Hand-over after visiting a specialist maker of vineyard machines that sells through dealers. Their growers can't find drivers. They want a driverless narrow vineyard tractor with a diesel engine, which mows, tills and sprays alone between rows 2 m apart, and which a person can still drive from a seat.

Volume is 120 a year. It's a premium product, but dealers must be able to repair it with ordinary tools and stocked parts.

**Size and going**
- No wider than 1.6 m, and no more than 3.5 t ready to work, without implement
- Turns inside a 9 m circle, measured over its front
- 200 mm of ground clearance
- Can be brought below 2.1 m for sheds and trellis wires
- From 2.5 km/h with the power take-off at full speed to 28 km/h on the road
- Slopes to 25%, dust, prunings, spray mist and hose washing

**Implements they already own**
- Three-point hitch, category 2 to ISO 730: lower balls bored 28.7 mm and 870 mm apart, top pin 25.5 mm. It lifts 2,300 kg at the link ends, reaches down to 200 mm above the ground and carries at 950 mm
- Power take-off to ISO 500 type 1, 35 mm with six splines, 540 rpm, 1.2 kNm
- Drawbar holding 15 kN downward

**Working alone**
- Sees all round, and photographs the vines on both sides by day and night
- Stops and holds on the slope, with an implement raised, when anyone presses a stop button, when control fails or when power is lost
- 12 V supply

**Driver**
- Seat and step each hold 1,200 N
- Roll-over protection to the OECD code for narrow tractors

The maker's people are machinists and sheet-metal welders who buy in their raw castings. They can't cut bevel gears, and at this volume they won't pay for press tools or injection moulds.

# The design

**Loads first**

The 3.5 t limit and the 2,300 kg on the hitch set most loads. If the tractor pitches forward, nearly all its weight comes on the front axle: 3,500 kg × 9.81 = 34.3 kN, or about 17 kN a wheel. At the rear I take 24 kN on the tyres and a grip of 0.8. With wheels of 625 mm radius that gives 12 kNm for the pair before they slip. The power take-off needs 1.2 kNm × 56.5 rad/s = 68 kW, so I buy a 78.8 kW diesel. The 11 kW left over drives the wheels, pumps and fan, so full take-off torque is for slow work.

**What fits between the tyres**

Rear tyres 380 mm wide, set for 1,400 mm overall, leave 640 mm between their inner faces. Gearbox, hitch and driver's platform all compete for that gap. A ladder frame with a separate gearbox would be easy to weld, but the gears need stiff, oil-tight cases anyway, and a frame beside them would be a second structure. So engine, clutch housing, gear case, range case and rear case bolt together and carry the tractor. The cases are grey iron, sand cast, with open ends for the cores and faces that can be milled from a few sides. Only the front end has rails: 15 mm S355 plate, 120 mm deep over the axle, where the ballast bends them.

Six speeds and two ranges give 254:1 to 17.6:1. At 2,340 engine rpm the take-off pair, 18:78, turns at 540 rpm and first gear does 2.2 km/h. Top gear does 32 km/h at 2,400 rpm. In low range the engine could far exceed the tyres' grip, so slip sizes those gears. External spur gears are 16MnCr5, hobbed and case-hardened. Bevel sets, clutches, brakes and synchronisers are bought.

Planetary final drives of 5:1 sit outside the brakes, so the brakes work at a fifth of the wheel's torque. Eight M16 bolts a side release the whole final drive, which suits a dealer's workshop.

**Turning while driving**

Rear drive alone would be lighter, but wet slopes need the front wheels' grip too. With a 2,130 mm wheelbase and the ballast's corner 3.27 m ahead of the rear axle, a 9 m circle needs about 42° on the inner wheel. A single universal joint at 42° makes the wheel's speed swing between 0.74 and 1.35 of the shaft's. A double joint runs smoothly but sits in the open, where prunings and wire wind round it. I use bevel gears above and below each kingpin, closed in oil. They cost more and push the front width to 1,440 mm, but they allow 52° inside and 41° outside. The front wheels turn 1.464 times as fast as the rear, which matches the tyre radii.

The 50/32 mm steering cylinder gives 1,159 mm² × 17 MPa = 19.7 kN. If each tyre resists with 1 kNm, an estimate to be tested, the rod needs 14 kN straight ahead and 17 kN at full lock.

**Lifting past close tyres**

The hitch balls stand 870 mm apart, but the links must start inside that 640 mm gap. They therefore run straight past the tyres and crank outward behind them. Level and at rated load, each 40 × 70 mm link sees about 140 MPa in bending at the lift rod and 88 MPa in twist from its crank, 207 MPa combined. A shock of 2.5 times would pass the yield of S355, so the links are 42CrMo4, preheated for welding.

Two 63 mm cylinders push 118 kN at 19 MPa. Through the arms that becomes 25 kN at the balls at the top of the lift and 36 kN at the bottom, against 22.6 kN needed. The lift arms, 25 mm S355, see about 190 MPa at the cylinder's pin hole at the same load. A shock of 2.5 times, 475 MPa, would pass their yield too, so before release they must be changed to quenched and tempered 42CrMo4, which yields at about 650 MPa but is dearer and harder to broach. The model still has the arms in S355. They still need a test with a heavy implement. Ten cast plates hang in front, about 3.1 m ahead of the rear axle. With the links level, each kilogram there balances three at the balls.

**Seeing, and being seen to stop**

Cameras on the hood would have the roll bar and driver behind them. I put the sensor head on top of the roll bar, above everything: eight cameras, four lamp bars, two lidars and two satellite antennas. The bar stands ahead of the driver, which leaves the space behind the seat for the computer and hitch valve. It hinges forward 80°; further, and the head would meet the hood. The hoop is 50 × 50 × 6 mm S355, with sleeves welded through it at the pins.

The vines are photographed from two pods at mid-height, on rubber mounts, each with a stereo camera and fourteen flash lamps. The pods are folded aluminium with gaskets and filtered vents.

Two relays in series feed one stop rail. Either stop button or the watchdog drops it: fuel is cut, the clutch valves close and a spring pulls both brakes by cable. The computer only sends commands, so it can't hold the rail up.

**Skins, lines and building order**

Hood, nose and console are vacuum-formed ASA, which needs only simple forms. Fuel tanks are rotomoulded and hang under the floor. Floor, fenders and seat deck are laser-cut sheet, folded or rolled.

Head cables climb the posts and loop round the hinge. The steering cylinder's hoses are clipped to the left rail, inside the tyre's sweep.

The gearbox is stacked from the clutch housing backward and the rear axle closes it. Then come engine, front end, hitch, platform, hood, roll bar, wheels and ballast. The hood opens 35° on a gas strut.

**Check against the brief**

- Width: met, 1,440 mm over the front tyres; 1.6 m is allowed.
- Mass: about 3.0 t dry by estimate, possibly 5% more, so up to 3.3 t with fluids. To be weighed.
- Turning circle: met, 8.1 m over the ballast.
- Ground clearance: not shown yet. It's 241 mm under the kingpin gears and 266 mm under the middle, but on unloaded tyres. The front ones may flatten by 41 mm before 200 mm is lost; their loaded radius must be checked.
- Lowered height: met, 1.82 m against 2.1 m. The pods' antennas are then the highest point.
- Speeds: both ends met, with 2.2 km/h for 2.5 and 32 for 28. At full engine speed there is a gap between 6.4 and 11.1 km/h, the price of only two ranges.
- Slopes: climbing 25% with 2,300 kg raised takes 8.3 kNm at the wheels, within the 12 kNm that the rear tyres hold. There that load takes about 1.2 t off the front axle. Whether the ballast keeps its wheels down must be worked out from weighed axle loads, then tested, and so must tipping sideways.
- Dust, prunings, spray, washing and dealer repairs: to be tested.
- Lift: to be tested. At the top of the lift the cylinders have only 10% in hand over 2,300 kg, and friction and the links' own weight must come out of that; if it isn't enough, larger cylinders are needed. The lift arms get their shock test only after the change of steel.
- Hitch sizes: met at the balls, bored 28.7 mm and 870 mm apart. The top link's eye is 25.5 mm like its pin, so it needs a larger bore.
- Hitch heights: both reached, but not in one setting. The balls travel from 195 to 869 mm. Reaching 950 mm means shortening the lift rods by about 47 mm, and then they no longer get down to 200 mm. ISO 730 allows that resetting, so the rods are set to suit the implement. At 950 mm the links' swivels pass the lift cylinders' eyes with less than 1 mm to spare, so the swivels must be trimmed there and checked again.
- Power take-off: speed and stub met. At 1.2 kNm the pinion's teeth carry 12.3 kN, about 360 MPa at the root. Endurance to be tested.
- Drawbar: pulled out, the bar sees 15 kN × 245 mm, or 110 MPa. The jaw that holds it needs a proof load.
- Seat: met by calculation, 74 of 235 MPa in the seat deck.
- Step: to be tested. The tread sees 217 MPa with the load on its edge, but a foot at its far end also twists the back plate, which is still to be worked out.
- Views and night pictures: fitted, to be tested in the rows.
- Stopping and holding: to be tested. With 2,300 kg raised, a 25% slope asks about 0.83 kNm of each brake, while the spring gives 34 Nm at each cam. The bought ball ramp must multiply that about 25 times. Its maker has to confirm it, or the actuator must be stronger.
- Roll-over: to be tested to OECD code 6 before any sale. Calculation alone doesn't settle the hoop.
- 12 V supply: the voltage is met, the current isn't shown. It's tight: with everything on, the load is 76 A before the converter's losses, against an 80 A alternator. The balance at working engine speeds is to be worked out and tested, and a larger alternator fitted if it falls short.
- Cost: not costed.

One more weak spot: with a heavy implement raised, the rear tyres grip harder than my 12 kNm case: about 27 kNm with all 5.6 t on them. The final drives must be calculated and tested for that, or the controls must limit torque.

design.py (build123d, millimetres) builds the pieces and their assembly, and ends with product, the parts list, where each made piece names the folder of its shop programs. Its other words: bodies: what moves as one, the first standing still; joins: how the copies of a body hold; joints: a tree, each at 0 in the pose drawn; stops: copies that meet at the end of a range; loops: pins that close a linkage; couples: gears, screws, belts and cables; rolls: how it runs on the floor; cables: drawn only; order: each copy with the way it comes from, and how far; show: about six seconds of the product at work; along: threaded on before the wire is fixed; carries: the load of its use; yearly: how many are made in a year; spec: the ratings, loads, sizes and flows of such a product; drives: what moves each axis; tools: tool points with their payload. Part 1 of 8:

FILE: design.py
"""A driverless narrow vineyard tractor: diesel engine, four-wheel drive, folding roll bar with a sensor head, two crop cameras.

x points to the rear from the front axle, y to the tractor's right, z up from the ground.
"""
import math
from functools import cache

from build123d import *


# ---------------------------------------------------------------- axes
WHEELBASE = 2130
FRONT_RADIUS, REAR_RADIUS = 427, 625  # tyres 280/70R18 and 380/85R24
FRONT_TYRE_Y, REAR_TYRE_Y = 580, 510
KINGPIN_Y = 440  # upright kingpins
GEAR_CENTRES, LOW_CENTRES = 120, 160  # main shaft above, front drive shaft below the countershaft
AXLE_Z = REAR_RADIUS
CRANK_Z, PROP_Z = AXLE_Z + GEAR_CENTRES, AXLE_Z - LOW_CENTRES
ROCK_ANGLE, STEER_TRAVEL = 8, 108  # the travel turns the inner wheel 52 degrees and the outer 41
BAR_X, BAR_Y, BAR_HINGE_Z, BAR_FOLD = 738, 420, 1320, 80  # folded further, the sensor head would meet the hood
HOOD_HINGE, HOOD_OPEN = (944, 1432), 35
ROCKSHAFT, LIFT_ARM, ARM_ANGLE, LIFT_RANGE = (2230, 955), 275, 55, 75
LINK_PIVOT, LINK_LENGTH, LINK_ANGLE, SWAY = (2380, 462), 790, 31, 11  # the sway moves each ball 125 mm to either side

# ---------------------------------------------------------------- spine; the cases are drawn from their front faces, about the countershaft
BELL_X, GEAR_X, RANGE_X, REAR_X, TAIL_X = 760, 1160, 1540, 1960, 2320
TOP, MID, LOW, RAIL = (0, GEAR_CENTRES), (0, 0), (0, -LOW_CENTRES), (80, 65)
CASE_WALL, CASE_FLANGE, BULKHEAD = 12, 22, 30
SMALL_ROOM, LARGE_ROOM, CLUTCH_ROOM = (105, -97, 205, 40), (132, -292, 205, 50), (105, -97, 225, 40)  # half width, floor, roof, radius
SMALL_FLANGE, LARGE_FLANGE = (150, -125, 250, 45), (177, -335, 250, 45)
SMALL_BOLTS = [(side * x, y) for x, y in [(134, -80), (134, 60), (134, 190), (60, 234)] for side in (-1, 1)]
LARGE_BOLTS = [(side * x, y) for x, y in [(161, -240), (161, -30), (161, 175), (70, 234), (70, -320)] for side in (-1, 1)]
SMALL_DOWELS, LARGE_DOWELS, DOWEL_DEPTH = [(-134, 10), (134, 10)], [(-161, 110), (161, 110)], 13
BELL_D, BELL_PILOT, BELL_CIRCLE, BELL_FLANGE = 450, 409.6, 428.6, 18  # SAE J617 No. 3 flywheel housing
CASE_SIDE, CASE_TOP = 180, AXLE_Z + LARGE_FLANGE[2]

# ---------------------------------------------------------------- gearing
SPEED_MODULE, SPEED_WIDTH, SYNCHRO_WIDTH, SPACER = 3, 25, 50, 15.5
SPEEDS, ENGAGED = [(23, 57), (27, 53), (31, 49), (35, 45), (39, 41), (43, 37)], 4  # pinion and wheel; drawn in fifth, low range
RANGE_MODULE, RANGE_WIDTH, RANGE_IN, RANGE_OUT, FRONT_TAKE_OFF = 4, 44, (20, 60), (30, 50), (32, 48)
PTO_MODULE, PTO_TEETH, PTO_WIDTHS = 2.5, (18, 78), (48, 44)  # 540 rpm at 2,340 engine rpm
FINAL_MODULE, SUN, PLANET, RING = 3, 18, 27, 72
REAR_BEVEL, FRONT_BEVEL, UPPER_BEVEL, LOWER_BEVEL = (10, 41), (10, 40), (10, 14), (15, 25)
DOG_CIRCLE, DOG_HOLE, SHIFT = 86, 9, 10
GEAR_BEARING, LINE_BEARING, AXLE_BEARING, KING_BEARING, DIFF_BEARING = (40, 80, 18), (25, 52, 15), (70, 100, 20), (45, 75, 20), (50, 80, 16)
HUB_BEARING, HALF_BEARING, PTO_PINION_BEARING, PILOT_BEARING = (90, 125, 23), (50, 80, 20), (35, 72, 17), (16.04, 22, 22)
TIP_BEARING, AXLE_SHOULDER, RING_SHOULDER = (20, 47, 14), 92, 82  # the axle bearings' outer and inner rings stop on these
SPEED_NEEDLES, LAY_NEEDLES, PLANET_NEEDLES = (50, 68, 25), (40, 55, 20), (35, 50, 48)
TIGHT = 0.02  # interference under a turning bearing ring: m5 on shafts, N6 in gears
PRESS, SPIGOT_PLAY = 0.09, 0.15  # interference of flanged bushes and caps in cast bores; play of the spigots between housings
PORT, SUCTION_PORT, PORT_RIM, PORT_LENGTH, OIL_WAY = 27, 36, 19, 24, 25  # M27x2 and M36x2 oil ports
LEAD_IN = 0.8  # chamfer at the mouth of a milled seat

# ---------------------------------------------------------------- colours
ORANGE, ORANGE_PLASTIC = "#f2500f paint", "#f2500f plastic"
CHASSIS, BLACK, GREEN, GREY = "#2c2f33 paint", "#1d1f22 plastic", "#587a3c paint", "#4a4f57 plastic"

# ---------------------------------------------------------------- sketches and features
CUT, KEEP = Mode.SUBTRACT, Mode.INTERSECT
SIDES = (-1, 1)  # left, right
ALONG_X = Plane((0, 0, 0), (0, 1, 0), (1, 0, 0))  # sketch in (y, z), depth along x
ALONG_Y = Plane((0, 0, 0), (0, 0, 1), (0, 1, 0))  # sketch in (z, x), depth along y
FROM_ABOVE = Plane((0, 0, 0), (1, 0, 0), (0, -1, 0))  # in a case: sketch in (y, x), depth downward
PITCH = {3: 0.5, 4: 0.7, 5: 0.8, 6: 1, 8: 1.25, 10: 1.5, 12: 1.75, 16: 2, 20: 2.5, PORT: 2, SUCTION_PORT: 2}
CLEAR = {3: 3.4, 4: 4.5, 5: 5.5, 6: 6.6, 8: 9, 10: 11, 12: 13.5, 16: 17.5, 20: 22}
ORIGIN = [(0, 0)]


def sin(angle):
    return math.sin(math.radians(angle))


def cos(angle):
    return math.cos(math.radians(angle))


def tan(angle):
    return math.tan(math.radians(angle))


def polar(radius, angle):
    return radius * cos(angle), radius * sin(angle)


def beyond(origin, distance, angle):
    return origin[0] + distance * cos(angle), origin[1] + distance * sin(angle)


def heading(a, b):
    return math.degrees(math.atan2(b[1] - a[1], b[0] - a[0]))


def circle_of(diameter, count, start=0):
    return [polar(diameter / 2, start + 360 * k / count) for k in range(count)]


def both(points):
    """The points and their mirror images across the sketch's second axis."""
    return [(side * p[0], *p[1:]) for p in points for side in SIDES]


def grid(xs, ys):
    return [(x, y) for x in xs for y in ys]


def symmetric(half):
    """A closed outline from its right half, listed from the bottom up."""
    return [*half, *[(-p[0], *p[1:]) for p in half[::-1] if p[0]]]


def outline(corners):
    """A sketch through corners (x, y) or (x, y, fillet radius)."""
    if sum(a[0] * b[1] - a[1] * b[0] for a, b in zip(corners, [*corners[1:], corners[0]])) < 0:
        corners = corners[::-1]
    spots, bends, edges = [Vector(c[0], c[1]) for c in corners], [], []
    for k, (corner, spot) in enumerate(zip(corners, spots)):
        radius = corner[2] if len(corner) > 2 else 0
        back, ahead = (spots[k - 1] - spot).normalized(), (spots[(k + 1) % len(spots)] - spot).normalized()
        half = back.get_angle(ahead) / 2
        bends.append((spot + back * radius / tan(half), spot + (back + ahead).normalized() * (radius / sin(half) - radius),
                      spot + ahead * radius / tan(half)) if radius else (spot,))
    for bend, following in zip(bends, bends[1:] + bends[:1]):
        if len(bend) > 1:
            edges.append(Edge.make_three_point_arc(*bend))
        if (bend[-1] - following[0]).length > 1e-6:
            edges.append(Edge.make_line(bend[-1], following[0]))
    return Face(Wire(edges))


def rectangle(x0, x1, y0, y1, radius=0):
    return outline([(x0, y0, radius), (x1, y0, radius), (x1, y1, radius), (x0, y1, radius)])


def slot(a, b, width):
    """A round-ended slot between two centres."""
    along = (Vector(*b) - Vector(*a)).normalized() * width / 2
    across = Vector(-along.Y, along.X)
    ends = [Vector(*a) - along - across, Vector(*b) + along - across, Vector(*b) + along + across, Vector(*a) - along + across]
    arcs = [Edge.make_three_point_arc(ends[1] - along, Vector(*b) + along, ends[2] - along),
            Edge.make_three_point_arc(ends[3] + along, Vector(*a) - along, ends[0] + along)]
    return Face(Wire([Edge.make_line(ends[0] + along, ends[1] - along), arcs[0], Edge.make_line(ends[2] - along, ends[3] + along), arcs[1]]))


def strip(path, thickness, radius):
    """The section of a folded sheet: the metal lies to the right of the path; radius is the inside bend radius."""
    spots = [Vector(*p) for p in path]
    ways = [(b - a).normalized() for a, b in zip(spots, spots[1:])]
    left, right = [], []
    for k, spot in enumerate(spots):
        u, v = ways[max(k - 1, 0)], ways[min(k, len(ways) - 1)]
        far = spot + Vector(u.Y + v.Y, -u.X - v.X) * thickness / (1 + u.dot(v))
        radii = (0, 0) if k in (0, len(ways)) else (radius, radius + thickness) if u.cross(v).Z > 0 else (radius + thickness, radius)
        left.append((spot.X, spot.Y, radii[0]))
        right.append((far.X, far.Y, radii[1]))
    return outline(left + right[::-1])


def pad(sketch, start, end, plane=Plane.XY, mode=Mode.ADD, taper=0):
    """Extrudes a sketch, a list of sketches or a list of corners between two depths."""
    faces = [sketch] if isinstance(sketch, Face) else sketch if isinstance(sketch[0], Face) else [outline(sketch)]
    level = plane.offset(start)
    if taper:
        add([Solid.extrude_taper(level * face, plane.z_dir * (end - start), taper) for face in faces], mode=mode)
    else:
        extrude([level * face for face in faces], amount=end - start, dir=plane.z_dir, mode=mode)


def side_pad(sketch, y0, y1, mode=Mode.ADD):
    """Extrudes a sketch in (x, z) across the tractor."""
    pad(sketch, -y0, -y1, Plane.XZ, mode)


def block(x0, x1, y0, y1, z0, z1, radius=0, mode=Mode.ADD):
    pad(rectangle(*sorted((x0, x1)), *sorted((y0, y1)), radius), z0, z1, mode=mode)


def boss(diameter, start, end, at=ORIGIN, plane=Plane.XY, mode=Mode.ADD):
    with Locations(*[plane.location * Pos(x, y, (start + end) / 2) for x, y in at]):
        Cylinder(diameter / 2, abs(end - start), mode=mode)


def hole(diameter, start, end, at=ORIGIN, plane=Plane.XY):
    boss(diameter, start, end, at, plane, CUT)


def seat(diameter, mouth, floor, at=ORIGIN, plane=Plane.XY):
    """A bore that something is pushed into, with its lead-in."""
    hole(diameter, mouth, floor, at, plane)
    cone = [(0, mouth), (diameter + 2 * LEAD_IN, mouth), (diameter, mouth + math.copysign(LEAD_IN, floor - mouth))]
    for spot in at:
        turned([*cone, (0, cone[-1][1])], Plane(plane.location * Pos(*spot)), CUT)


def tapped(size, mouth, end, at=ORIGIN, plane=Plane.XY):
    """Blind threads from mouth to end; the core hole goes three pitches further."""
    hole(size, mouth, end, at, plane)
    hole(round(size - PITCH[size] + 0.01, 1), end, end + math.copysign(3 * PITCH[size], end - mouth), at, plane)


def cut_plate(shape, thickness, holes=(), origin=(0, 0), windows=()):
    """A flat piece from its outline, holes (diameter, centres) and windows, with the point origin as its own."""
    plane = Plane((-origin[0], -origin[1], 0))
    pad(shape, 0, thickness, plane)
    for diameter, at in holes:
        hole(diameter, 0, thickness, at, plane)
    if windows:
        pad(windows, 0, thickness, plane, CUT)


def box_tube(section, length):
    width, height, wall = section
    block(-width / 2, width / 2, -height / 2, height / 2, 0, length, 2 * wall)
    block(wall - width / 2, width / 2 - wall, wall - height / 2, height / 2 - wall, 0, length, wall, CUT)


def rounded_body(faces, radius, depth=0):
    """The convex body behind faces (point, outward normal), with rounded edges, moved depth into its skin."""
    body = Solid.make_box(4000, 4000, 4000, Plane((-2000, -2000, -2000)))
    for point, normal in faces:
        body = body.split(Plane(point, z_dir=normal).offset(-depth), Keep.BOTTOM)
    return body.fillet(radius - depth, body.edges())


def box_faces(x0, x1, y0, y1, z0, z1):
    return [((x0, y0, z0), way) for way in ((-1, 0, 0), (0, -1, 0), (0, 0, -1))] + [((x1, y1, z1), way) for way in ((1, 0, 0), (0, 1, 0), (0, 0, 1))]


def turned(profile, plane=Plane.XY, mode=Mode.ADD):
    """Revolves corners (diameter, z) or (diameter, z, fillet radius) about the plane's normal."""
    section = outline([(p[0] / 2, *p[1:]) for p in profile])
    revolve(plane.location * (Plane.XZ * section), axis=Axis(plane.origin, plane.z_dir), mode=mode)


def stepped(steps, lead_in=1.0):
    """One side of a turned section from steps (diameter, start, end); lead_in chamfers each edge that stands out (negative in a bore)."""
    line = []
    for k, (d, z0, z1) in enumerate(steps):
        proud = [j in (-1, len(steps)) or (d - steps[j][0]) * lead_in > 2 * lead_in ** 2 for j in (k - 1, k + 1)] if lead_in else (False, False)
        line += [(d - 2 * lead_in, z0), (d, z0 + abs(lead_in))] if proud[0] else [(d, z0)]
        line += [(d, z1 - abs(lead_in)), (d - 2 * lead_in, z1)] if proud[1] else [(d, z1)]
    return line


def spindle(steps, bores=(), lead_in=0.5, plane=Plane.XY, mode=Mode.ADD):
    """A shaft or ring from its outside steps and its bores, with lead-in chamfers."""
    inside = stepped(bores, -lead_in) if bores else [(0, steps[0][1]), (0, steps[-1][2])]
    turned(stepped(steps, lead_in) + inside[::-1], plane, mode)


def groove(diameter, start, width):
    """A circlip groove in a shaft."""
    turned([(diameter, start), (diameter + 12, start), (diameter + 12, start + width), (diameter, start + width)], mode=CUT)


def flange_plane(a, b, angle, thickness, radius):
    """The plane of a flange folded at the edge a to b of a sheet that lies to the right of it; a positive angle folds up."""
    hinge = radius + thickness if angle > 0 else -radius
    return Plane(Plane(Vector(*a), Vector(*b) - Vector(*a), (0, 0, 1)).location * Pos(0, 0, hinge) * Rot(angle, 0, 0) * Pos(0, 0, -hinge))


def flange(a, b, angle, shape, thickness, radius):
    """Adds the bend and the flange; shape is its height, or its corners along the edge and away from it."""
    edge, length = Plane(Vector(*a), Vector(*b) - Vector(*a), (0, 0, 1)), math.dist(a, b)
    hinge = Axis(Vector(*a, radius + thickness if angle > 0 else -radius), edge.x_dir * angle)
    revolve(edge.location * (Plane.XZ * rectangle(0, length, 0, thickness)), axis=hinge, revolution_arc=abs(angle))
    pad(shape if isinstance(shape, list) else rectangle(0, length, 0, shape), 0, thickness, flange_plane(a, b, angle, thickness, radius))


def between(rows, station):
    """The sizes at a station, on smooth curves through the rows that never overshoot them."""
    k = max(i for i in range(len(rows) - 1) if rows[i][0] <= station or i == 0)
    span = rows[k + 1][0] - rows[k][0]
    t, sizes = (station - rows[k][0]) / span, []
    for j in range(1, len(rows[0])):
        rates = [(b[j] - a[j]) / (b[0] - a[0]) for a, b in zip(rows, rows[1:])]
        slopes = [rates[0], *[2 * p * q / (p + q) if p * q > 0 else 0 for p, q in zip(rates, rates[1:])], rates[-1]]
        sizes.append((1 + 2 * t) * (1 - t) ** 2 * rows[k][j] + t * (1 - t) ** 2 * span * slopes[k]
                     + t * t * (3 - 2 * t) * rows[k + 1][j] + t * t * (t - 1) * span * slopes[k + 1])
    return sizes


def skin_section(half_section, station, depth):
    """A symmetric section from its right half (runs of points from the crest outward), moved depth into the skin."""
    def curve(run):
        return Edge.make_spline([Vector(*p) for p in run]) if len(run) > 2 else Edge.make_line(*run)

    def mirrored(runs):
        left = [[(-u, v) for u, v in run[::-1]] for run in runs[::-1]]
        return [*left[:-1], left[-1][:-1] + runs[0], *runs[1:]]

    runs, ahead, shifts = mirrored(half_section(station)), mirrored(half_section(station + 0.5)), []
    for run, following in zip(runs, ahead):
        normals = [Vector(0, 0, 1).cross(curve(run).tangent_at(Vector(*p))) for p in run]
        shifts.append([(n, depth * math.hypot(1, 2 * n.dot(Vector(*q) - Vector(*p)))) for n, p, q in zip(normals, run, following)])
    moved = [[Vector(*p) - n * far for p, (n, far) in zip(run, shift)] for run, shift in zip(runs, shifts)]
    for k in range(len(runs) - 1):
        (n, a), (m, b) = shifts[k][-1], shifts[k + 1][0]
        mitre = Vector(a * m.Y - b * n.Y, b * n.X - a * m.X) / n.cross(m).Z if abs(n.cross(m).Z) > 0.05 else (n * a + m * b) / 2
        moved[k][-1] = moved[k + 1][0] = Vector(*runs[k][-1]) - mitre
    for end in (0, -1):
        moved[end][end] = Vector(moved[end][end].X, runs[end][end][1] - 0.25 * depth)
    return Wire([*[curve([tuple(p) for p in run]) for run in moved], Edge.make_line(moved[-1][-1], moved[0][0])])


def skin(half_section, stations, depth, plane):
    """The body under a sculpted panel, lofted along the plane's normal."""
    return Solid.make_loft([plane.offset(s) * skin_section(half_section, s, depth) for s in stations])


# ---------------------------------------------------------------- teeth
PRESSURE_ANGLE, BACKLASH, HOB_TIP = 20, 0.06, 0.2  # backlash and the hob's tip radius in modules
SPLINE_TEETH, SPLINE_PLAY = 23, 0.06  # involute splines, named by their outside diameter
SPLINES = (37.5, 43.75, 50, 62.5, 75)
NECK = {25: (20, 11), 37.5: (30.5, 14), 43.75: (35.6, 16), 62.5: (51, 20), 75: (61, 23)}  # diameter and length of the hob's run-out behind each spline


def half_tooth(module, teeth, radius, thinning):
    """The angle from a tooth's middle to its involute flank at this radius."""
    pitch = module * teeth / 2
    roll = math.acos(min(pitch * cos(PRESSURE_ANGLE) / radius, 1))
    return math.degrees((math.pi * module / 2 - thinning) / (2 * pitch) + tan(PRESSURE_ANGLE) - math.tan(roll) + roll) - PRESSURE_ANGLE


@cache
def gear_outline(module, teeth):
    """Hobbed involute teeth with their root fillets; one tooth lies on +x."""
    pitch, tip, step = module * teeth / 2, HOB_TIP * module, 360 / teeth
    depth = 1.25 * module - tip
    flat = module * (math.pi / 4 + BACKLASH / 2) - depth * tan(PRESSURE_ANGLE) - tip / cos(PRESSURE_ANGLE)
    root = []
    for lean in (0, 52, 90 - PRESSURE_ANGLE):
        across, high = depth * tan(lean) + tip * sin(lean), pitch - depth - tip * cos(lean)
        root.append((math.hypot(across, high), step / 2 - math.degrees((flat - depth * tan(lean)) / pitch + math.atan2(across, high))))
    top = pitch + 1.05 * module
    flank = [root[-1], *[(r, half_tooth(module, teeth, r, BACKLASH * module)) for r in (0.6 * root[-1][0] + 0.4 * top, top)]]
    edges = []
    for middle in (k * step for k in range(teeth)):
        for arc in (root, flank):
            edges += [Edge.make_three_point_arc(*[polar(r, middle + side * a) for r, a in arc]) for side in SIDES]
        edges.append(Edge.make_three_point_arc(*[polar(top, middle + side * flank[-1][1]) for side in (-1, 0, 1)]))
        edges.append(Edge.make_line(polar(root[0][0], middle + root[0][1]), polar(root[0][0], middle + step - root[0][1])))
    face = Face(Wire(edges))
    return face if face.normal_at().Z > 0 else -face


def hob(module, teeth, start, end):
    """Cuts the tooth gaps out of the blank."""
    rim = Face(Wire.make_circle(module * (teeth / 2 + 3)), [gear_outline(module, teeth).outer_wire()])
    pad(rim, start, end, mode=CUT)


def spline_module(size):
    return size / (SPLINE_TEETH + 2)


def spline_bore(size):
    return spline_module(size) * (SPLINE_TEETH - 1)


def hob_spline(size, start, end):
    hob(spline_module(size), SPLINE_TEETH, start, end)


def broach_outline(module, teeth, radii, play, phase=0):
    flank = [(r, half_tooth(module, teeth, r, -play)) for r in radii]
    return [polar(r, phase + 360 * k / teeth + side * a) for k in range(teeth) for side in SIDES for r, a in flank[::-side]]


def spline_broach(size, phase=0):
    module = spline_module(size)
    return broach_outline(module, SPLINE_TEETH, (spline_bore(size) / 2 - 0.1, size / 2 - 0.8 * module, size / 2 + 0.1), SPLINE_PLAY * module, phase)


def broach_spline(size, start, end, phase=0, plane=Plane.XY):
    pad(spline_broach(size, phase), start, end, plane, CUT)


def spline_socket(size, start, end, phase=0, plane=Plane.XY):
    """The splined bore of a bought part."""
    hole(spline_bore(size), start, end, plane=plane)
    broach_spline(size, start, end, phase, plane)


# ---------------------------------------------------------------- standard parts
HEXAGON = {6: (10, 4), 8: (13, 5.3), 10: (16, 6.4), 12: (18, 7.5), 16: (24, 10)}  # across flats, head height
NUT_HEIGHT, BUTTON = {8: (6.8, 9.2), 10: (8.4, 11.4), 16: (14.8, 19.6)}, {3: (5.7, 1.65), 4: (7.6, 2.2), 5: (9.5, 2.75), 6: (10.5, 3.3), 8: (14, 4.4)}
CAP_HEAD, KEY = {5: 8.5, 8: 13}, {5: 4, 8: 6}
CIRCLIP = {20: (19, 1.2, 1.8), 25: (23.9, 1.2, 2.2), 70: (67, 2.5, 5), 75: (72, 2.5, 5.2)}  # DIN 471 groove diameter, thickness, mean width


def hexagon(flats):
    return circle_of(flats / cos(30), 6)


@cache
def make_bolt(size, length):
    with BuildPart() as bolt:
        pad(hexagon(HEXAGON[size][0]), 0, HEXAGON[size][1])
        boss(size, -length, 0)
    return bolt.part


@cache
def make_cap_screw(size, length):
    with BuildPart() as screw:
        boss(CAP_HEAD[size], 0, size)
        boss(size, -length, 0)
        pad(hexagon(KEY[size]), size / 2, size, mode=CUT)
    return screw.part


@cache
def make_button_screw(size, length):
    head, high = BUTTON[size]
    with BuildPart() as screw:
        turned([(0, -length), (size, -length), (size, 0), (head, 0), (0.92 * head, 0.4 * high), (0.45 * head, high), (0, high)])
    return screw.part


@cache
def make_nut(size):
    """With a nylon insert."""
    flats, (body, top) = HEXAGON[size][0], NUT_HEIGHT[size]
    with BuildPart() as nut:
        pad(hexagon(flats), 0, body)
        turned([(0, body), (0.94 * flats, body), (0.8 * flats, top), (0, top)])
        hole(size, 0, top)
    return nut.part


CLINCH_HOLE = 8.7


@cache
def make_clinch_nut():
    with BuildPart() as nut:
        spindle([(CLINCH_HOLE, -0.9, 0), (11, 0, 4)], [(6, -0.9, 4)], 0)
    return nut.part


@cache
def make_ring(bore, outside, width):
    """A bush, washer or shaft seal."""
    with BuildPart() as ring:
        boss(outside, 0, width)
        hole(bore, 0, width)
    return ring.part


@cache
def make_end_cap(diameter, width):
    with BuildPart() as cap:
        boss(diameter, 0, width)
        hole(diameter - 8, 3, width)
    return cap.part


@cache
def make_grommet(size, sheet):
    with BuildPart() as grommet:
        spindle([(size + 2, -2, 0), (size, 0, sheet), (size + 4, sheet, sheet + 2)], [(size - 4, -2, sheet + 2)], 0)
    return grommet.part


PORT_THREAD, ELBOW_HIGH, ELBOW_TAIL = 20, 48, 55


def port_stub(size=PORT):
    boss(size, -PORT_THREAD, 0)
    pad(hexagon(size + 5), 0, 10)


@cache
def make_elbow():
    with BuildPart() as elbow:
        port_stub()
        block(-16, 16, -16, 16, 10, ELBOW_HIGH + 16, 5)
        boss(25, 0, ELBOW_TAIL, [(0, ELBOW_HIGH)], ALONG_X)
        hole(21, -PORT_THREAD, ELBOW_HIGH + 12)
        hole(20, 0, ELBOW_TAIL, [(0, ELBOW_HIGH)], ALONG_X)
    return elbow.part


FILTER_HIGH, FILTER_TAIL = 64, 85


@cache
def make_suction_filter():
    with BuildPart() as unit:
        port_stub(SUCTION_PORT)
        block(-30, 30, -32, 32, 10, FILTER_HIGH + 32, 8)
        spindle([(96, -200, -42), (100, -42, -30), (34, -30, FILTER_TAIL)], lead_in=2, plane=Plane(Pos(0, 0, FILTER_HIGH) * ALONG_X.location))
        hole(30, -PORT_THREAD, FILTER_HIGH + 18)
        hole(29, 0, FILTER_TAIL, [(0, FILTER_HIGH)], ALONG_X)
    return unit.part


NIPPLE_THREAD = 6


@cache
def make_grease_nipple():
    with BuildPart() as nipple:
        turned([(0, -NIPPLE_THREAD), (6, -NIPPLE_THREAD), (6, 4), (4.5, 5), (6.5, 8), (4, 10), (0, 10)])
        pad(hexagon(7), 0, 3)
    return nipple.part


def grease_way(mouth, end, at, plane):
    """The thread of a grease nipple, and the drilling from it to a bush."""
    hole(6, mouth, mouth + math.copysign(NIPPLE_THREAD + 1, end - mouth), at, plane)
    hole(5, mouth, end, at, plane)


@cache
def make_greased_bush(bore, outside, width):
    with BuildPart() as bush:
        add(make_ring(bore, outside, width))
        hole(5, 0, outside, [(0, width / 2)], FROM_ABOVE)
    return bush.part


@cache
def make_sight_glass():
    with BuildPart() as glass:
        port_stub()
        hole(20, -PORT_THREAD, 6)
    return glass.part


@cache
def make_oil_cap():
    with BuildPart() as cap:
        port_stub()
        spindle([(28, 10, 16), (42, 16, 31)], lead_in=2)
    return cap.part


UNION_THREAD, UNION_HIGH, UNION_STEM, UNION_BORE = 12, 18, 54, 13


@cache
def make_union():
    """Its stem passes through the housing, where it is sealed, and screws into the brake."""
    with BuildPart() as union:
        spindle([(10, -UNION_STEM - UNION_THREAD, -UNION_STEM), (UNION_BORE - 0.1, -UNION_STEM, 0), (12, 0, UNION_HIGH)], lead_in=0.2)
        pad(hexagon(17), 0, 8)
        hole(5, -UNION_STEM - UNION_THREAD, UNION_HIGH)
    return union.part


def raceway(bearing, play=0):
    """The gap between a bearing's rings; balls and rollers are drawn as a rib on the inner one, needles leave it free to slide."""
    bore, outside, width = bearing
    land, rib = (bore + share * (outside - bore) + 2 * play for share in (0.45, 0.7))
    if bearing in (SPEED_NEEDLES, PLANET_NEEDLES):
        return [(land, 0, width)]
    return [(land, 0, 0.3 * width - play), (rib, 0.3 * width - play, 0.7 * width + play), (land, 0.7 * width + play, width)]


@cache
def make_inner_ring(bearing):
    with BuildPart() as ring:
        spindle(raceway(bearing), [(bearing[0], 0, bearing[2])], 0)
    return ring.part


@cache
def make_outer_ring(bearing):
    with BuildPart() as ring:
        spindle([(bearing[1], 0, bearing[2])], raceway(bearing, 0.04), 0)
    return ring.part


def make_circlip(size):  # without its taper and lugs
    bore, thickness, width = CIRCLIP[size]
    with BuildPart() as clip:
        boss(bore + 2 * width, 0, thickness)
        hole(bore, 0, thickness)
        block(0, size, -0.06 * size, 0.06 * size, 0, thickness, mode=CUT)
    return clip.part


@cache
def make_dowel(diameter=10, length=24):
    with BuildPart() as dowel:
        spindle([(diameter, 0, length)], lead_in=1)
    return dowel.part


SHOULDER, SHOULDER_THREAD = 5, 13


@cache
def make_shoulder_screw():
    with BuildPart() as screw:
        spindle([(8, -SHOULDER_THREAD, 0), (9.9, 0, SHOULDER), (16, SHOULDER, SHOULDER + 7)])
        pad(hexagon(5), SHOULDER + 3, SHOULDER + 7, mode=CUT)
    return screw.part


def tap_all(threads):
    for size, mouth, end, at, plane in threads:
        hole(size, mouth, end, at, plane)


STANDOFF_THREAD = 14


@cache
def make_standoff(length, stud):
    with BuildPart() as standoff:
        pad(hexagon(10), 0, length)
        boss(6, -stud, 0)
        hole(6, length - STANDOFF_THREAD, length)
    return standoff.part


BUFFER_STUD = 9


@cache
def make_buffer(diameter, length):
    with BuildPart() as buffer:
        spindle([(8, -BUFFER_STUD, 0), (diameter, 0, length)], lead_in=1)
        hole(8, length - BUFFER_STUD, length)
    return buffer.part


@cache
def make_flat_bar(width, height, length):
    with BuildPart() as bar:
        block(-width / 2, width / 2, -height / 2, height / 2, 0, length)
    return bar.part


@cache
def make_box_tube(section, length):
    with BuildPart() as tube:
        box_tube(section, length)
    return tube.part


# ---------------------------------------------------------------- engine and its surroundings
BELL_BOLTS = circle_of(BELL_CIRCLE, 12, 15)
DAMPER_BOLTS, FLYWHEEL_FACE = circle_of(333.4, 6, 30), -45
RAIL_Y, RAIL_THICKNESS, LEG_PAD_Y, ROCKER_TOP = 100, 15, 240, 420  # the rails lie inside the sweep of the tyres at full lock and full rock
RAIL_BOLTS = [(-75, x) for x in (-470, -370, -270, -170)]  # (z, x) from the flywheel housing's face
LEG_BOLTS = grid((-80, 40), (-95, -35))
CATALYST_BOLTS = grid((-625, -175), (-70, 70))
TURBO, SHIELD_Y, SHIELD_BOLTS = (195, 300), 280, [(300, -360), (300, -275)]
ENGINE_THREADS = [(10, 0, -22, BELL_BOLTS, ALONG_X), (10, ROCKER_TOP, ROCKER_TOP - 20, CATALYST_BOLTS, Plane.XY), (8, SHIELD_Y, SHIELD_Y - 18, SHIELD_BOLTS, ALONG_Y),
                  *[(16, s * RAIL_Y, s * (RAIL_Y - 30), RAIL_BOLTS, ALONG_Y) for s in SIDES],
                  *[(16, s * LEG_PAD_Y, s * (LEG_PAD_Y - 28), LEG_BOLTS, ALONG_Y) for s in SIDES]]
FLYWHEEL_THREADS = [(10, FLYWHEEL_FACE, FLYWHEEL_FACE - 20, DAMPER_BOLTS, ALONG_X)]


@cache
def make_engine():
    with BuildPart() as engine:
        pad(symmetric([(RAIL_Y, -105), (RAIL_Y, -15), (150, 20), (150, 260), (130, 260), (130, 360), (100, 365), (100, ROCKER_TOP, 12)]), -660, -120, ALONG_X)
        boss(BELL_D, -120, 0, plane=ALONG_X)
        block(-115, -15, -LEG_PAD_Y, LEG_PAD_Y, -110, 70)
        block(-500, -120, -95, 95, -235, -105, 25)  # sump, with a tunnel for the propeller shaft
        for side in SIDES:
            block(-330, -125, side * 48, side * 165, -340, -180, 25)
            for x in range(-600, -150, 110):  # ribs between the cylinders
                block(x - 6, x + 6, side * 140, side * 162, 30, 255)
        block(-620, -160, -185, -125, 275, 345, 20)  # inlet manifold
        block(-620, -160, 125, 180, 280, 335, 20)  # exhaust manifold
        boss(150, -390, -250, [TURBO], ALONG_X)  # turbocharger
        boss(20, TURBO[0], SHIELD_Y, SHIELD_BOLTS, ALONG_Y)
        boss(115, -330, -110, [(200, 110)], ALONG_X)  # starter
        boss(130, -690, -540, [(130, 190)], ALONG_X)  # alternator
        boss(105, -410, -260, [(-190, 130)], ALONG_X)  # injection pump
        boss(90, 40, 200, [(-188, -188)])  # fuel filter
        boss(85, -235, -130, [(35, -330)], ALONG_Y)  # oil filter
        boss(24, -600, -180, [(-158, 235)], ALONG_X)  # common rail
        block(-250, -130, 140, 225, -10, 45, 10)  # tandem gear pump
        boss(110, -850, -650, [(0, FAN_Z - CRANK_Z)], ALONG_X)  # water pump and fan hub
        for angle in range(0, 360, 45):
            blade = Plane(ALONG_X.location * Pos(0, FAN_Z - CRANK_Z, -835) * Rot(0, 0, angle) * Rot(25, 0, 0))
            pad([(45, -18), (180, -45, 15), (180, 45, 15), (45, 18)], -2, 2, blade)
        hole(BELL_PILOT, -95, 0, plane=ALONG_X)
        hole(80.1, -660, -95, plane=ALONG_X)
        tap_all(ENGINE_THREADS)
    return engine.part


SHIELD_X, SHIELD_LENGTH, SHIELD_SHEET = -385, 260, 1.5


@cache
def make_heat_shield():
    """Between the turbocharger and the hood, with air on both sides."""
    with BuildPart() as shield:
        pad(strip([(0, -70), (0, 40), (-60, 100)], SHIELD_SHEET, SHIELD_SHEET), 0, SHIELD_LENGTH)
        hole(CLEAR[8], 0, SHIELD_SHEET, [(0, x - SHIELD_X) for _, x in SHIELD_BOLTS], ALONG_X)
    return shield.part


@cache
def make_crankshaft():
    with BuildPart() as crank:
        spindle([(150, -700, -660.3), (80, -660.3, -94.7), (390, -94.7, FLYWHEEL_FACE)], lead_in=1, plane=ALONG_X)
        tap_all(FLYWHEEL_THREADS)
    return crank.part


DAMPER_PLATE, DAMPER_HUB = 6, 50


@cache
def make_damper():
    with BuildPart() as damper:
        spindle([(352, 0, DAMPER_PLATE), (260, DAMPER_PLATE, 30), (64, 30, DAMPER_HUB)], lead_in=1)
        for angle in range(0, 360, 60):  # spring windows
            pad(Rot(0, 0, angle) * rectangle(75, 105, -35, 35, 8), 22, 30, mode=CUT)
        hole(CLEAR[10], 0, DAMPER_PLATE, DAMPER_BOLTS)
        spline_socket(37.5, 4, DAMPER_HUB)
    return damper.part


COOLER_X, COOLER_Z, COOLER_DEPTH, COOLER_HALF, COOLER_HIGH = -340, 733, 170, 198, 567
COOLER_FOOT, FAN_Z, FAN_COWL = 178, 1000, (380, 100)  # the cowl's bore and length: it covers 60% of the blades' depth
COOLER_FEET = grid((-16, COOLER_DEPTH + 16), (-160, 160))
PANEL_SCREWS, CLEANER_BOLTS, BUFFERS = grid((80, 200), (40, 140)), [(-60, 465), (60, 465)], [(145, -179), (145, 179)]
LATCH_AT, LATCH_SCREWS = (BUFFERS[0][0], -100), [(-34, -32), (-34, 22)]
COOLER_THREADS = [(8, COOLER_HIGH, COOLER_HIGH - 15, BUFFERS, Plane.XY), (8, 0, 15, CLEANER_BOLTS, ALONG_X),
                  (6, COOLER_HIGH, COOLER_HIGH - 12, [(LATCH_AT[0] + x, LATCH_AT[1] + y) for x, y in LATCH_SCREWS], Plane.XY),
                  *[(6, s * COOLER_HALF, s * (COOLER_HALF - 14), PANEL_SCREWS, ALONG_Y) for s in SIDES]]


@cache
def make_cooling_pack():
    fan = [(0, FAN_Z - COOLER_Z)]
    with BuildPart() as pack:
        pad(symmetric([(COOLER_FOOT, 0), (COOLER_HALF, 45), (COOLER_HALF, COOLER_HIGH)]), 0, COOLER_DEPTH, ALONG_X)
        block(-30, COOLER_DEPTH + 30, -COOLER_FOOT, COOLER_FOOT, 0, 6, 8)
        for low, high in ((40, 150), (170, 280), (300, 430)):  # fuel, oil and charge air coolers
            block(0, 12, -165, 165, low, high, mode=CUT)
        boss(FAN_COWL[0] + 6, COOLER_DEPTH, COOLER_DEPTH + FAN_COWL[1], fan, ALONG_X)
        hole(FAN_COWL[0], COOLER_DEPTH - 40, COOLER_DEPTH + FAN_COWL[1], fan, ALONG_X)
        hole(CLEAR[8], 0, 6, COOLER_FEET)
        tap_all(COOLER_THREADS)
    return pack.part


@cache
def make_air_cleaner():
    with BuildPart() as cleaner:
        block(-6, 0, -80, 80, -90, 16)
        block(-60, -6, -40, 40, -90, -50)
        boss(165, -150, 150, [(-115, -125)], ALONG_Y)
        boss(175, -160, -120, [(-115, -125)], ALONG_Y)
        hole(CLEAR[8], -6, 0, [(y, 0) for y, _ in CLEANER_BOLTS], ALONG_X)
    return cleaner.part


BATTERY_BOLTS, BATTERY_HIGH = [(0, -170), (0, 170)], 190  # EN 50342 size L4, with its foot clamps


@cache
def make_battery():
    with BuildPart() as battery:
        block(-87.5, 87.5, -157.5, 157.5, 0, 172, 8)
        block(-30, 30, -185, 185, 0, 10, 6)
        boss(18, 172, BATTERY_HIGH, [(50, -115), (50, 115)])
        hole(CLEAR[8], 0, 10, BATTERY_BOLTS)
    return battery.part


CAN_Y, CAN_Z, OUTLET_X, PIPE_D, PIPE_BEND, PIPE_WALL = 98, 108, -170, 60, 120, 2
PIPE_START, PIPE_DOWN = (BELL_X + OUTLET_X - 20, CAN_Y, CRANK_Z + ROCKER_TOP + CAN_Z), (600, 350)
# ahead of the roll bar's leg, 250 mm from the fuel tank and 150 from its hose; it blows outward at the ground
PIPE_CORNERS = [PIPE_START, (780, *PIPE_START[1:]), (780, 215, 1010), (*PIPE_DOWN, 880), (*PIPE_DOWN, 420), (PIPE_DOWN[0], 410, 315)]


@cache
def make_catalyst():
    with BuildPart() as unit:
        block(-640, -160, -85, 85, 0, 8, 10)
        block(-590, -210, -60, 60, 8, 70)
        for side in SIDES:  # particulate filter and urea catalyst
            spindle([(180, -600, -560), (188, -560, -545), (180, -545, -255), (188, -255, -240), (180, -240, -200)], lead_in=2, plane=Plane(Pos(0, side * CAN_Y, CAN_Z) * ALONG_X.location))
        boss(PIPE_D + 8, -200, OUTLET_X, [(CAN_Y, CAN_Z)], ALONG_X)
        hole(PIPE_D + 0.2, OUTLET_X - 20, OUTLET_X, [(CAN_Y, CAN_Z)], ALONG_X)
        hole(CLEAR[10], 0, 8, CATALYST_BOLTS)
    return unit.part


@cache
def make_tail_pipe():
    with BuildPart() as pipe:
        with BuildLine() as path:
            FilletPolyline([Vector(corner) - Vector(PIPE_START) for corner in PIPE_CORNERS], radius=PIPE_BEND)
        with BuildSketch(ALONG_X):
            Circle(PIPE_D / 2)
            Circle(PIPE_D / 2 - PIPE_WALL, mode=CUT)
        sweep(path=path.line)
    return pipe.part


PIPE_BRACKET, PIPE_BRACKET_BOLT = (40, 4), (660, 725)  # width and sheet; (x, z) on the roll bar's foot plate


@cache
def make_pipe_bracket():
    """Drawn from its bolt."""
    (width, sheet), edge = PIPE_BRACKET, PIPE_DOWN[0] + PIPE_D / 2 - PIPE_BRACKET_BOLT[0]
    with BuildPart() as bracket:
        pad(strip([(edge, PIPE_DOWN[1] - LEG_PAD_Y), (edge, 0), (18, 0)][::-1], sheet, sheet), -width / 2, width / 2)
        hole(CLEAR[10], -sheet, 0, plane=FROM_ABOVE)
    return bracket.part


# ---------------------------------------------------------------- cases: grey iron, poured round printed sand cores
SHUTTLE_BOLTS = both([(92, -25), (60, 75)])
RETAINER, RETAINER_SCREWS, PINION_SCREWS = 5, grid((-52, 52), (-30, 150)), [*circle_of(136, 4, 45), (0, -202), (0, 162)]
TUNNEL_BOLTS, TUNNEL_SEAT = [(-90, GEAR_X - BELL_X - BULKHEAD / 2), (90, GEAR_X - BELL_X - BULKHEAD / 2)], 254
AXLE_FLANGE, AXLE_BOLTS = 330, circle_of(290, 8, 22.5)
AXLE_AT = (0, WHEELBASE - REAR_X)  # on a case's side: (height, length)
CHEEK_BOLTS, CHEEK_DOWELS, CHEEK_DOWEL = [(2155, 400), (2215, 400), (2288, 400), (2288, 441)], [(2108, 400), (2288, 482)], (25, 120, 29)  # (x, z); diameter, length, depth in the case
LIFT_BOLTS = grid((-95, 72), (-100, 100))  # from the rockshaft
PTO_BOLTS, JAW_BOLTS = both([(131, -85), (131, 120), (55, 175)]), grid((-115, 115), (-300, -185))
PTO_DOWELS, SHOULDER_BORE, LINE_SHOULDER = [(-131, 20), (131, 20)], 68, 44
EAR_HOLE, CASE_EARS, BELL_EARS = 9, grid((-100, 100), (-346, 261)), [(x, y + GEAR_CENTRES) for x, y in circle_of(474, 4, 45)]
KEEL, DRAINS, KEEL_HOLES = -359, grid((-55, 55), (208, 306)), [(-325, 70), (-325, 290), (233, 60), (233, 110)]


OIL_FILLER_X, SIGHT_GLASS, SUCTION, TANK_RETURN = 1330, (30, 300), (-185, 80), (-72, 80)  # the glass sets the level: about 58 litres
SHUTTLE_FEEDS, SHIFT_FEED, PTO_FEED_X = [(-25, 970), (25, 970)], (RAIL[1], 123), 1643
SPEED_SENSOR = (LOW[1] - 40, 348)  # it faces the teeth of the take-off wheel
PORT_TOP = SMALL_ROOM[2] + PORT_LENGTH


def oil_port(inside, way, at, plane, size=PORT):
    boss(size + PORT_RIM, inside + way * CASE_WALL / 2, inside + way * PORT_LENGTH, [at], plane)
    hole(size, inside, inside + way * PORT_LENGTH, [at], plane)


def ears(at, start, end, plane=Plane.XY, middle=(0, 0)):
    """Clamping ears, by which a casting is bolted to the mill's table."""
    pad([slot(spot, beyond(spot, 16, heading(spot, middle)), 26) for spot in at], start, end, plane)
    hole(EAR_HOLE, start, end, at, plane)


def case_section(size, grow=0):
    half, floor, roof, radius = size
    return rectangle(-half - grow, half + grow, floor - grow, roof + grow, radius + grow)


def case_body(room, front, rear, length, flange=CASE_FLANGE, ribs=()):
    pad(case_section(room, CASE_WALL), 0, length)
    pad(case_section(front), 0, flange)
    pad(case_section(rear), length - BULKHEAD, length)
    ears(CASE_EARS, *((8, 22) if front == rear else (length - 22, length - 8)))
    for y in ribs:
        block(-room[0] - 32, room[0] + 32, y - 6, y + 6, flange, length - BULKHEAD)
    pad(case_section(room), 0, length - BULKHEAD, mode=CUT)


def bearing_seat(bearing, face, at, shoulder=SHOULDER_BORE):
    hole(shoulder, face - BULKHEAD, face, at)
    seat(bearing[1], face, face - bearing[2], at)


@cache
def make_clutch_housing():
    length, bell = GEAR_X - BELL_X, (180, GEAR_CENTRES - 180, GEAR_CENTRES + 180, 168)
    with BuildPart() as housing:
        boss(BELL_D, 0, BELL_FLANGE, [TOP])
        boss(BELL_PILOT - 0.1, -5, 0, [TOP])
        pad(case_section(SMALL_FLANGE), length - BULKHEAD, length)
        block(-105, 105, 230, TUNNEL_SEAT, length - BULKHEAD, length)
        for grow, start, mode in ((CASE_WALL, 0, Mode.ADD), (0, -5, CUT)):
            sections = [(bell, start), (bell, 70), (CLUTCH_ROOM, 200), (CLUTCH_ROOM, length - BULKHEAD)]
            loft([Plane.XY.offset(z) * case_section(size, grow) for size, z in sections], ruled=True, mode=mode)
        ears(BELL_EARS, 7, BELL_FLANGE, middle=TOP)
        hole(CLEAR[10], 0, BELL_FLANGE, [(x, y + GEAR_CENTRES) for x, y in BELL_BOLTS])
        bearing_seat(GEAR_BEARING, length, [TOP, MID])
        hole(20, length - 18, length, [RAIL])
        hole(10, length - BULKHEAD, length, [(x, y + GEAR_CENTRES) for x, y in SHUTTLE_BOLTS])
        tapped(12, length, length - 22, SMALL_BOLTS)
        hole(10, length - DOWEL_DEPTH, length, SMALL_DOWELS)
        tapped(12, -TUNNEL_SEAT, 24 - TUNNEL_SEAT, TUNNEL_BOLTS, FROM_ABOVE)
        hole(18, -CLUTCH_ROOM[2], -CLUTCH_ROOM[2] - CASE_WALL, [(y, x - BELL_X) for y, x in SHUTTLE_FEEDS], FROM_ABOVE)
    return housing.part


@cache
def make_gear_case():
    length = RANGE_X - GEAR_X
    with BuildPart() as case:
        case_body(SMALL_ROOM, SMALL_FLANGE, LARGE_FLANGE, length, ribs=(-15, 125))
        hole(CLEAR[12], 0, CASE_FLANGE, SMALL_BOLTS)
        hole(10, 0, DOWEL_DEPTH, SMALL_DOWELS)
        bearing_seat(GEAR_BEARING, length, [TOP, MID, LOW])
        hole(20, length - BULKHEAD, length, [RAIL])
        hole(12, length - BULKHEAD, length, LARGE_BOLTS)
        hole(10, length - DOWEL_DEPTH, length, LARGE_DOWELS)
        tapped(8, length, length - 14, RETAINER_SCREWS)
        hole(OIL_WAY, length - BULKHEAD, length, both([(50, -80)]))
        oil_port(-SMALL_ROOM[2], -1, (0, OIL_FILLER_X - GEAR_X), FROM_ABOVE)
        oil_port(-SMALL_ROOM[0], -1, SIGHT_GLASS, ALONG_X)
        oil_port(SMALL_ROOM[0], 1, SHIFT_FEED, ALONG_X)
    return case.part


@cache
def make_range_case():
    length, web = REAR_X - RANGE_X, 48
    with BuildPart() as case:
        case_body(LARGE_ROOM, LARGE_FLANGE, LARGE_FLANGE, length, ribs=(-135, 70))
        block(-72, 72, -205, 165, length - web, length, 45)
        hole(CLEAR[12], 0, CASE_FLANGE, LARGE_BOLTS)
        hole(CLEAR[12], length - BULKHEAD, length, LARGE_BOLTS)
        hole(10, 0, DOWEL_DEPTH, LARGE_DOWELS)
        hole(10, length - DOWEL_DEPTH, length, LARGE_DOWELS)
        hole(LINE_SHOULDER, length - web, length, [TOP, LOW])
        seat(LINE_BEARING[1], length, length - LINE_BEARING[2], [TOP, LOW])
        hole(AXLE_SHOULDER, length - web, length)
        seat(AXLE_BEARING[1], length, length - 2 * AXLE_BEARING[2])
        tapped(8, length, length - 14, PINION_SCREWS)
        hole(OIL_WAY, length - BULKHEAD, length, both([(60, -275)]))
        oil_port(LARGE_ROOM[0], 1, SUCTION, ALONG_X, SUCTION_PORT)
        oil_port(-LARGE_ROOM[0], -1, TANK_RETURN, ALONG_X)
        oil_port(-LARGE_ROOM[0], -1, SPEED_SENSOR, ALONG_X)
        oil_port(-LARGE_ROOM[2], -1, (0, PTO_FEED_X - RANGE_X), FROM_ABOVE)
    return case.part


SPIGOT_D = 140


@cache
def make_rear_case():
    length, inside = TAIL_X - REAR_X, LARGE_ROOM[0]
    with BuildPart() as case:
        case_body(LARGE_ROOM, LARGE_FLANGE, LARGE_FLANGE, length, flange=32)
        block(-125, 125, LARGE_ROOM[2], LARGE_FLANGE[2], 140, length)
        block(-10, 10, KEEL, LARGE_ROOM[1], 32, length - BULKHEAD)
        for x, y in CASE_EARS[::2]:  # feet, level with the keel
            block(x - 13, x + 13, KEEL, y - 6, 8, 22)
        block(-10, 10, LARGE_ROOM[2], LARGE_FLANGE[2] - 4, 32, 140)
        hole(EAR_HOLE, -10, 10, KEEL_HOLES, ALONG_X)
        pad(rectangle(-70, 70, 192, 322, 20), -LARGE_FLANGE[2], -LARGE_ROOM[2], FROM_ABOVE, CUT)
        hole(10, -LARGE_ROOM[1], CASE_WALL - LARGE_ROOM[1], DRAINS, FROM_ABOVE)
        for side in SIDES:
            boss(AXLE_FLANGE, side * inside, side * CASE_SIDE, [AXLE_AT], ALONG_X)
            block(side * inside, side * CASE_SIDE, -252, -110, 115, length)
            seat(SPIGOT_D, side * CASE_SIDE, side * inside, [AXLE_AT], ALONG_X)
            tapped(16, side * CASE_SIDE, side * (CASE_SIDE - 28), [(u, v + AXLE_AT[1]) for u, v in AXLE_BOLTS], ALONG_X)
            tapped(16, side * CASE_SIDE, side * (CASE_SIDE - 32), [(z - AXLE_Z, x - REAR_X) for x, z in CHEEK_BOLTS], ALONG_X)
            hole(CHEEK_DOWEL[0], side * CASE_SIDE, side * (CASE_SIDE - CHEEK_DOWEL[2] - 1), [(z - AXLE_Z, x - REAR_X) for x, z in CHEEK_DOWELS], ALONG_X)
        tapped(12, 0, 23, LARGE_BOLTS)
        hole(10, 0, DOWEL_DEPTH, LARGE_DOWELS)
        tapped(16, -LARGE_FLANGE[2], 29 - LARGE_FLANGE[2], [(y, x + ROCKSHAFT[0] - REAR_X) for x, y in LIFT_BOLTS], FROM_ABOVE)
        bearing_seat(GEAR_BEARING, length, [MID])
        bearing_seat(PTO_PINION_BEARING, length, [TOP], 62)
        hole(10, length - DOWEL_DEPTH, length, PTO_DOWELS)
        hole(OIL_WAY, length - BULKHEAD, length, both([(45, -88)]))
        tapped(10, length, length - 18, PTO_BOLTS)
        tapped(16, length, length - 22, JAW_BOLTS)
    return case.part


PTO_FLANGE, PTO_COVER, PTO_SPLINE = 16, 105, 2 * SPACER + PTO_WIDTHS[1]
GUARD_BOLTS, PTO_ROOF, PTO_FLOOR, RETURN_AT = [(-60, 70), (60, 70)], 150, 68, (0, 44)

@cache
def make_pto_cover():
    with BuildPart() as cover:
        block(-146, 146, -146, 190, 0, PTO_FLANGE, 60)
        pad(rectangle(-117, 117, -117, 161, 60), PTO_FLANGE, 80, taper=1.5)
        pad(rectangle(-82, 82, -60, 156, 40), 80, PTO_COVER, taper=3)
        block(-106, 106, -106, PTO_ROOF, 0, PTO_FLOOR, 50, CUT)
        hole(SHOULDER_BORE, PTO_FLOOR, PTO_COVER)
        seat(GEAR_BEARING[1], PTO_FLOOR, PTO_SPLINE + GEAR_BEARING[2])
        seat(TIP_BEARING[1], PTO_FLOOR, PTO_FLOOR + TIP_BEARING[2], [TOP])
        hole(36, PTO_FLOOR, PTO_FLOOR + TIP_BEARING[2] + 4, [TOP])
        oil_port(-PTO_ROOF, -1, RETURN_AT, FROM_ABOVE)
        hole(CLEAR[10], 0, PTO_FLANGE, PTO_BOLTS)
        hole(10, 0, PTO_FLANGE, PTO_DOWELS)
        tapped(8, PTO_COVER, PTO_COVER - 16, GUARD_BOLTS)
    return cover.part


@cache
def make_retainer():
    with BuildPart() as plate:
        block(-66, 66, -48, 168, 0, RETAINER, 14)
        hole(72, 0, RETAINER, [TOP, MID])
        hole(CLEAR[8], 0, RETAINER, RETAINER_SCREWS)
    return plate.part


@cache
def make_pinion_retainer():
    with BuildPart() as plate:
        pad(symmetric([(38, -218, 25), (38, -100, 30), (72, -60, 20), (72, 60, 20), (38, 100, 30), (38, 178, 25)]), 0, RETAINER)
        hole(AXLE_SHOULDER, 0, RETAINER)
        hole(LINE_SHOULDER, 0, RETAINER, [TOP, LOW])
        hole(CLEAR[8], 0, RETAINER, PINION_SCREWS)
    return plate.part


# ---------------------------------------------------------------- shafts and gears
CLUSTER = 4 * SPACER + 3 * (2 * SPEED_WIDTH + SYNCHRO_WIDTH)
SYNCHRO_X = [GEAR_X + SPACER + SPEED_WIDTH + k * (SPACER + 2 * SPEED_WIDTH + SYNCHRO_WIDTH) for k in range(3)]
SPEED_X = [x + offset for x in SYNCHRO_X for offset in (-SPEED_WIDTH, SYNCHRO_WIDTH)]
SPACER_X = [GEAR_X, *[x + SPEED_WIDTH for x in SPEED_X[1::2]]]
RANGE_GEAR_X, DOG_WIDTH = RANGE_X + 7, 15
RANGE_SYNCHRO_X = RANGE_GEAR_X + RANGE_WIDTH + DOG_WIDTH + 0.5
LOW_GEAR_X, TAKE_OFF_X = RANGE_SYNCHRO_X + SYNCHRO_WIDTH, 1866
INPUT_X, LINE_X, PTO_CLUTCH_X, TAIL_LINE_X = 719, 1051, 1560, (1620, 2015)
INPUT_LENGTH, LINE_LENGTH, TAIL_LINE_LENGTH, INPUT_SPLINE, LINE_SPLINE = 266, 549, 393, 45, 41
FRONT_DRIVE_X, LONG_SPACER = 1455, TAKE_OFF_X - LOW_GEAR_X - SPEED_WIDTH - SPACER
DOG_HOLES = circle_of(DOG_CIRCLE, 6)


def driver_turn(teeth):
    """A gear above its mate stands with a tooth pointing down."""
    return -90 % (360 / teeth)


def driven_turn(teeth):
    """A gear below its mate stands with a gap pointing up."""
    return (90 + 180 / teeth) % (360 / teeth)


def splined_ends(size, body, length, spline):
    neck, run_out = NECK[size]
    spindle([(size, 0, spline), (neck, spline, spline + run_out), (body, spline + run_out, length - spline - run_out),
             (neck, length - spline - run_out, length - spline), (size, length - spline, length)])
    hob_spline(size, 0, spline)
    hob_spline(size, length - spline, length)


@cache
def make_input_shaft():
    with BuildPart() as shaft:
        splined_ends(37.5, 40, INPUT_LENGTH, INPUT_SPLINE)
    return shaft.part


@cache
def make_pto_line():
    with BuildPart() as shaft:
        splined_ends(25, 25, LINE_LENGTH, LINE_SPLINE)
    return shaft.part


@cache
def make_pto_tail_line():
    with BuildPart() as shaft:
        splined_ends(25, 25, TAIL_LINE_LENGTH, LINE_SPLINE)
    return shaft.part


PINION_WALL = TAIL_X - TAIL_LINE_X[1]
PINION_TEETH_AT, TIP_AT = (PINION_WALL + 14, PINION_WALL + 14 + PTO_WIDTHS[0]), PINION_WALL + PTO_FLOOR
PTO_PINION_STEPS = [(25, 0, LINE_SPLINE), (NECK[25][0], LINE_SPLINE, LINE_SPLINE + NECK[37.5][1]), (30, LINE_SPLINE + NECK[37.5][1], PINION_WALL - PTO_PINION_BEARING[2]),
                    (PTO_PINION_BEARING[0] + TIGHT, PINION_WALL - PTO_PINION_BEARING[2], PINION_WALL), (38.5, PINION_WALL, PINION_TEETH_AT[0]),
                    (PTO_MODULE * (PTO_TEETH[0] + 2), *PINION_TEETH_AT), (26, PINION_TEETH_AT[1], TIP_AT), (TIP_BEARING[0] + TIGHT, TIP_AT, TIP_AT + TIP_BEARING[2])]


@cache
def make_pto_pinion_shaft():
    """The pinion is cut on the shaft, which is nowhere under 35 mm between it and the front bearing."""
    with BuildPart() as shaft:
        spindle(PTO_PINION_STEPS)
        hob_spline(25, 0, LINE_SPLINE)
        hob(PTO_MODULE, PTO_TEETH[0], *PINION_TEETH_AT)
    return shaft.part


JOURNAL = GEAR_BEARING[0] + TIGHT
MAIN_STEPS = [(37.5, -67, -32), (NECK[37.5][0], -32, -18), (JOURNAL, -18, 0), (50, 0, CLUSTER), (JOURNAL, CLUSTER, CLUSTER + 19)]
COUNTER_STEPS = [(JOURNAL, -18, 0), (50, 0, CLUSTER), (JOURNAL, CLUSTER, CLUSTER + 25), (NECK[37.5][0], CLUSTER + 25, CLUSTER + 39), (37.5, CLUSTER + 39, CLUSTER + 84)]
PILOT_SEAT = (PILOT_BEARING[1] - TIGHT, COUNTER_STEPS[-1][2] - PILOT_BEARING[2] - 1, COUNTER_STEPS[-1][2])
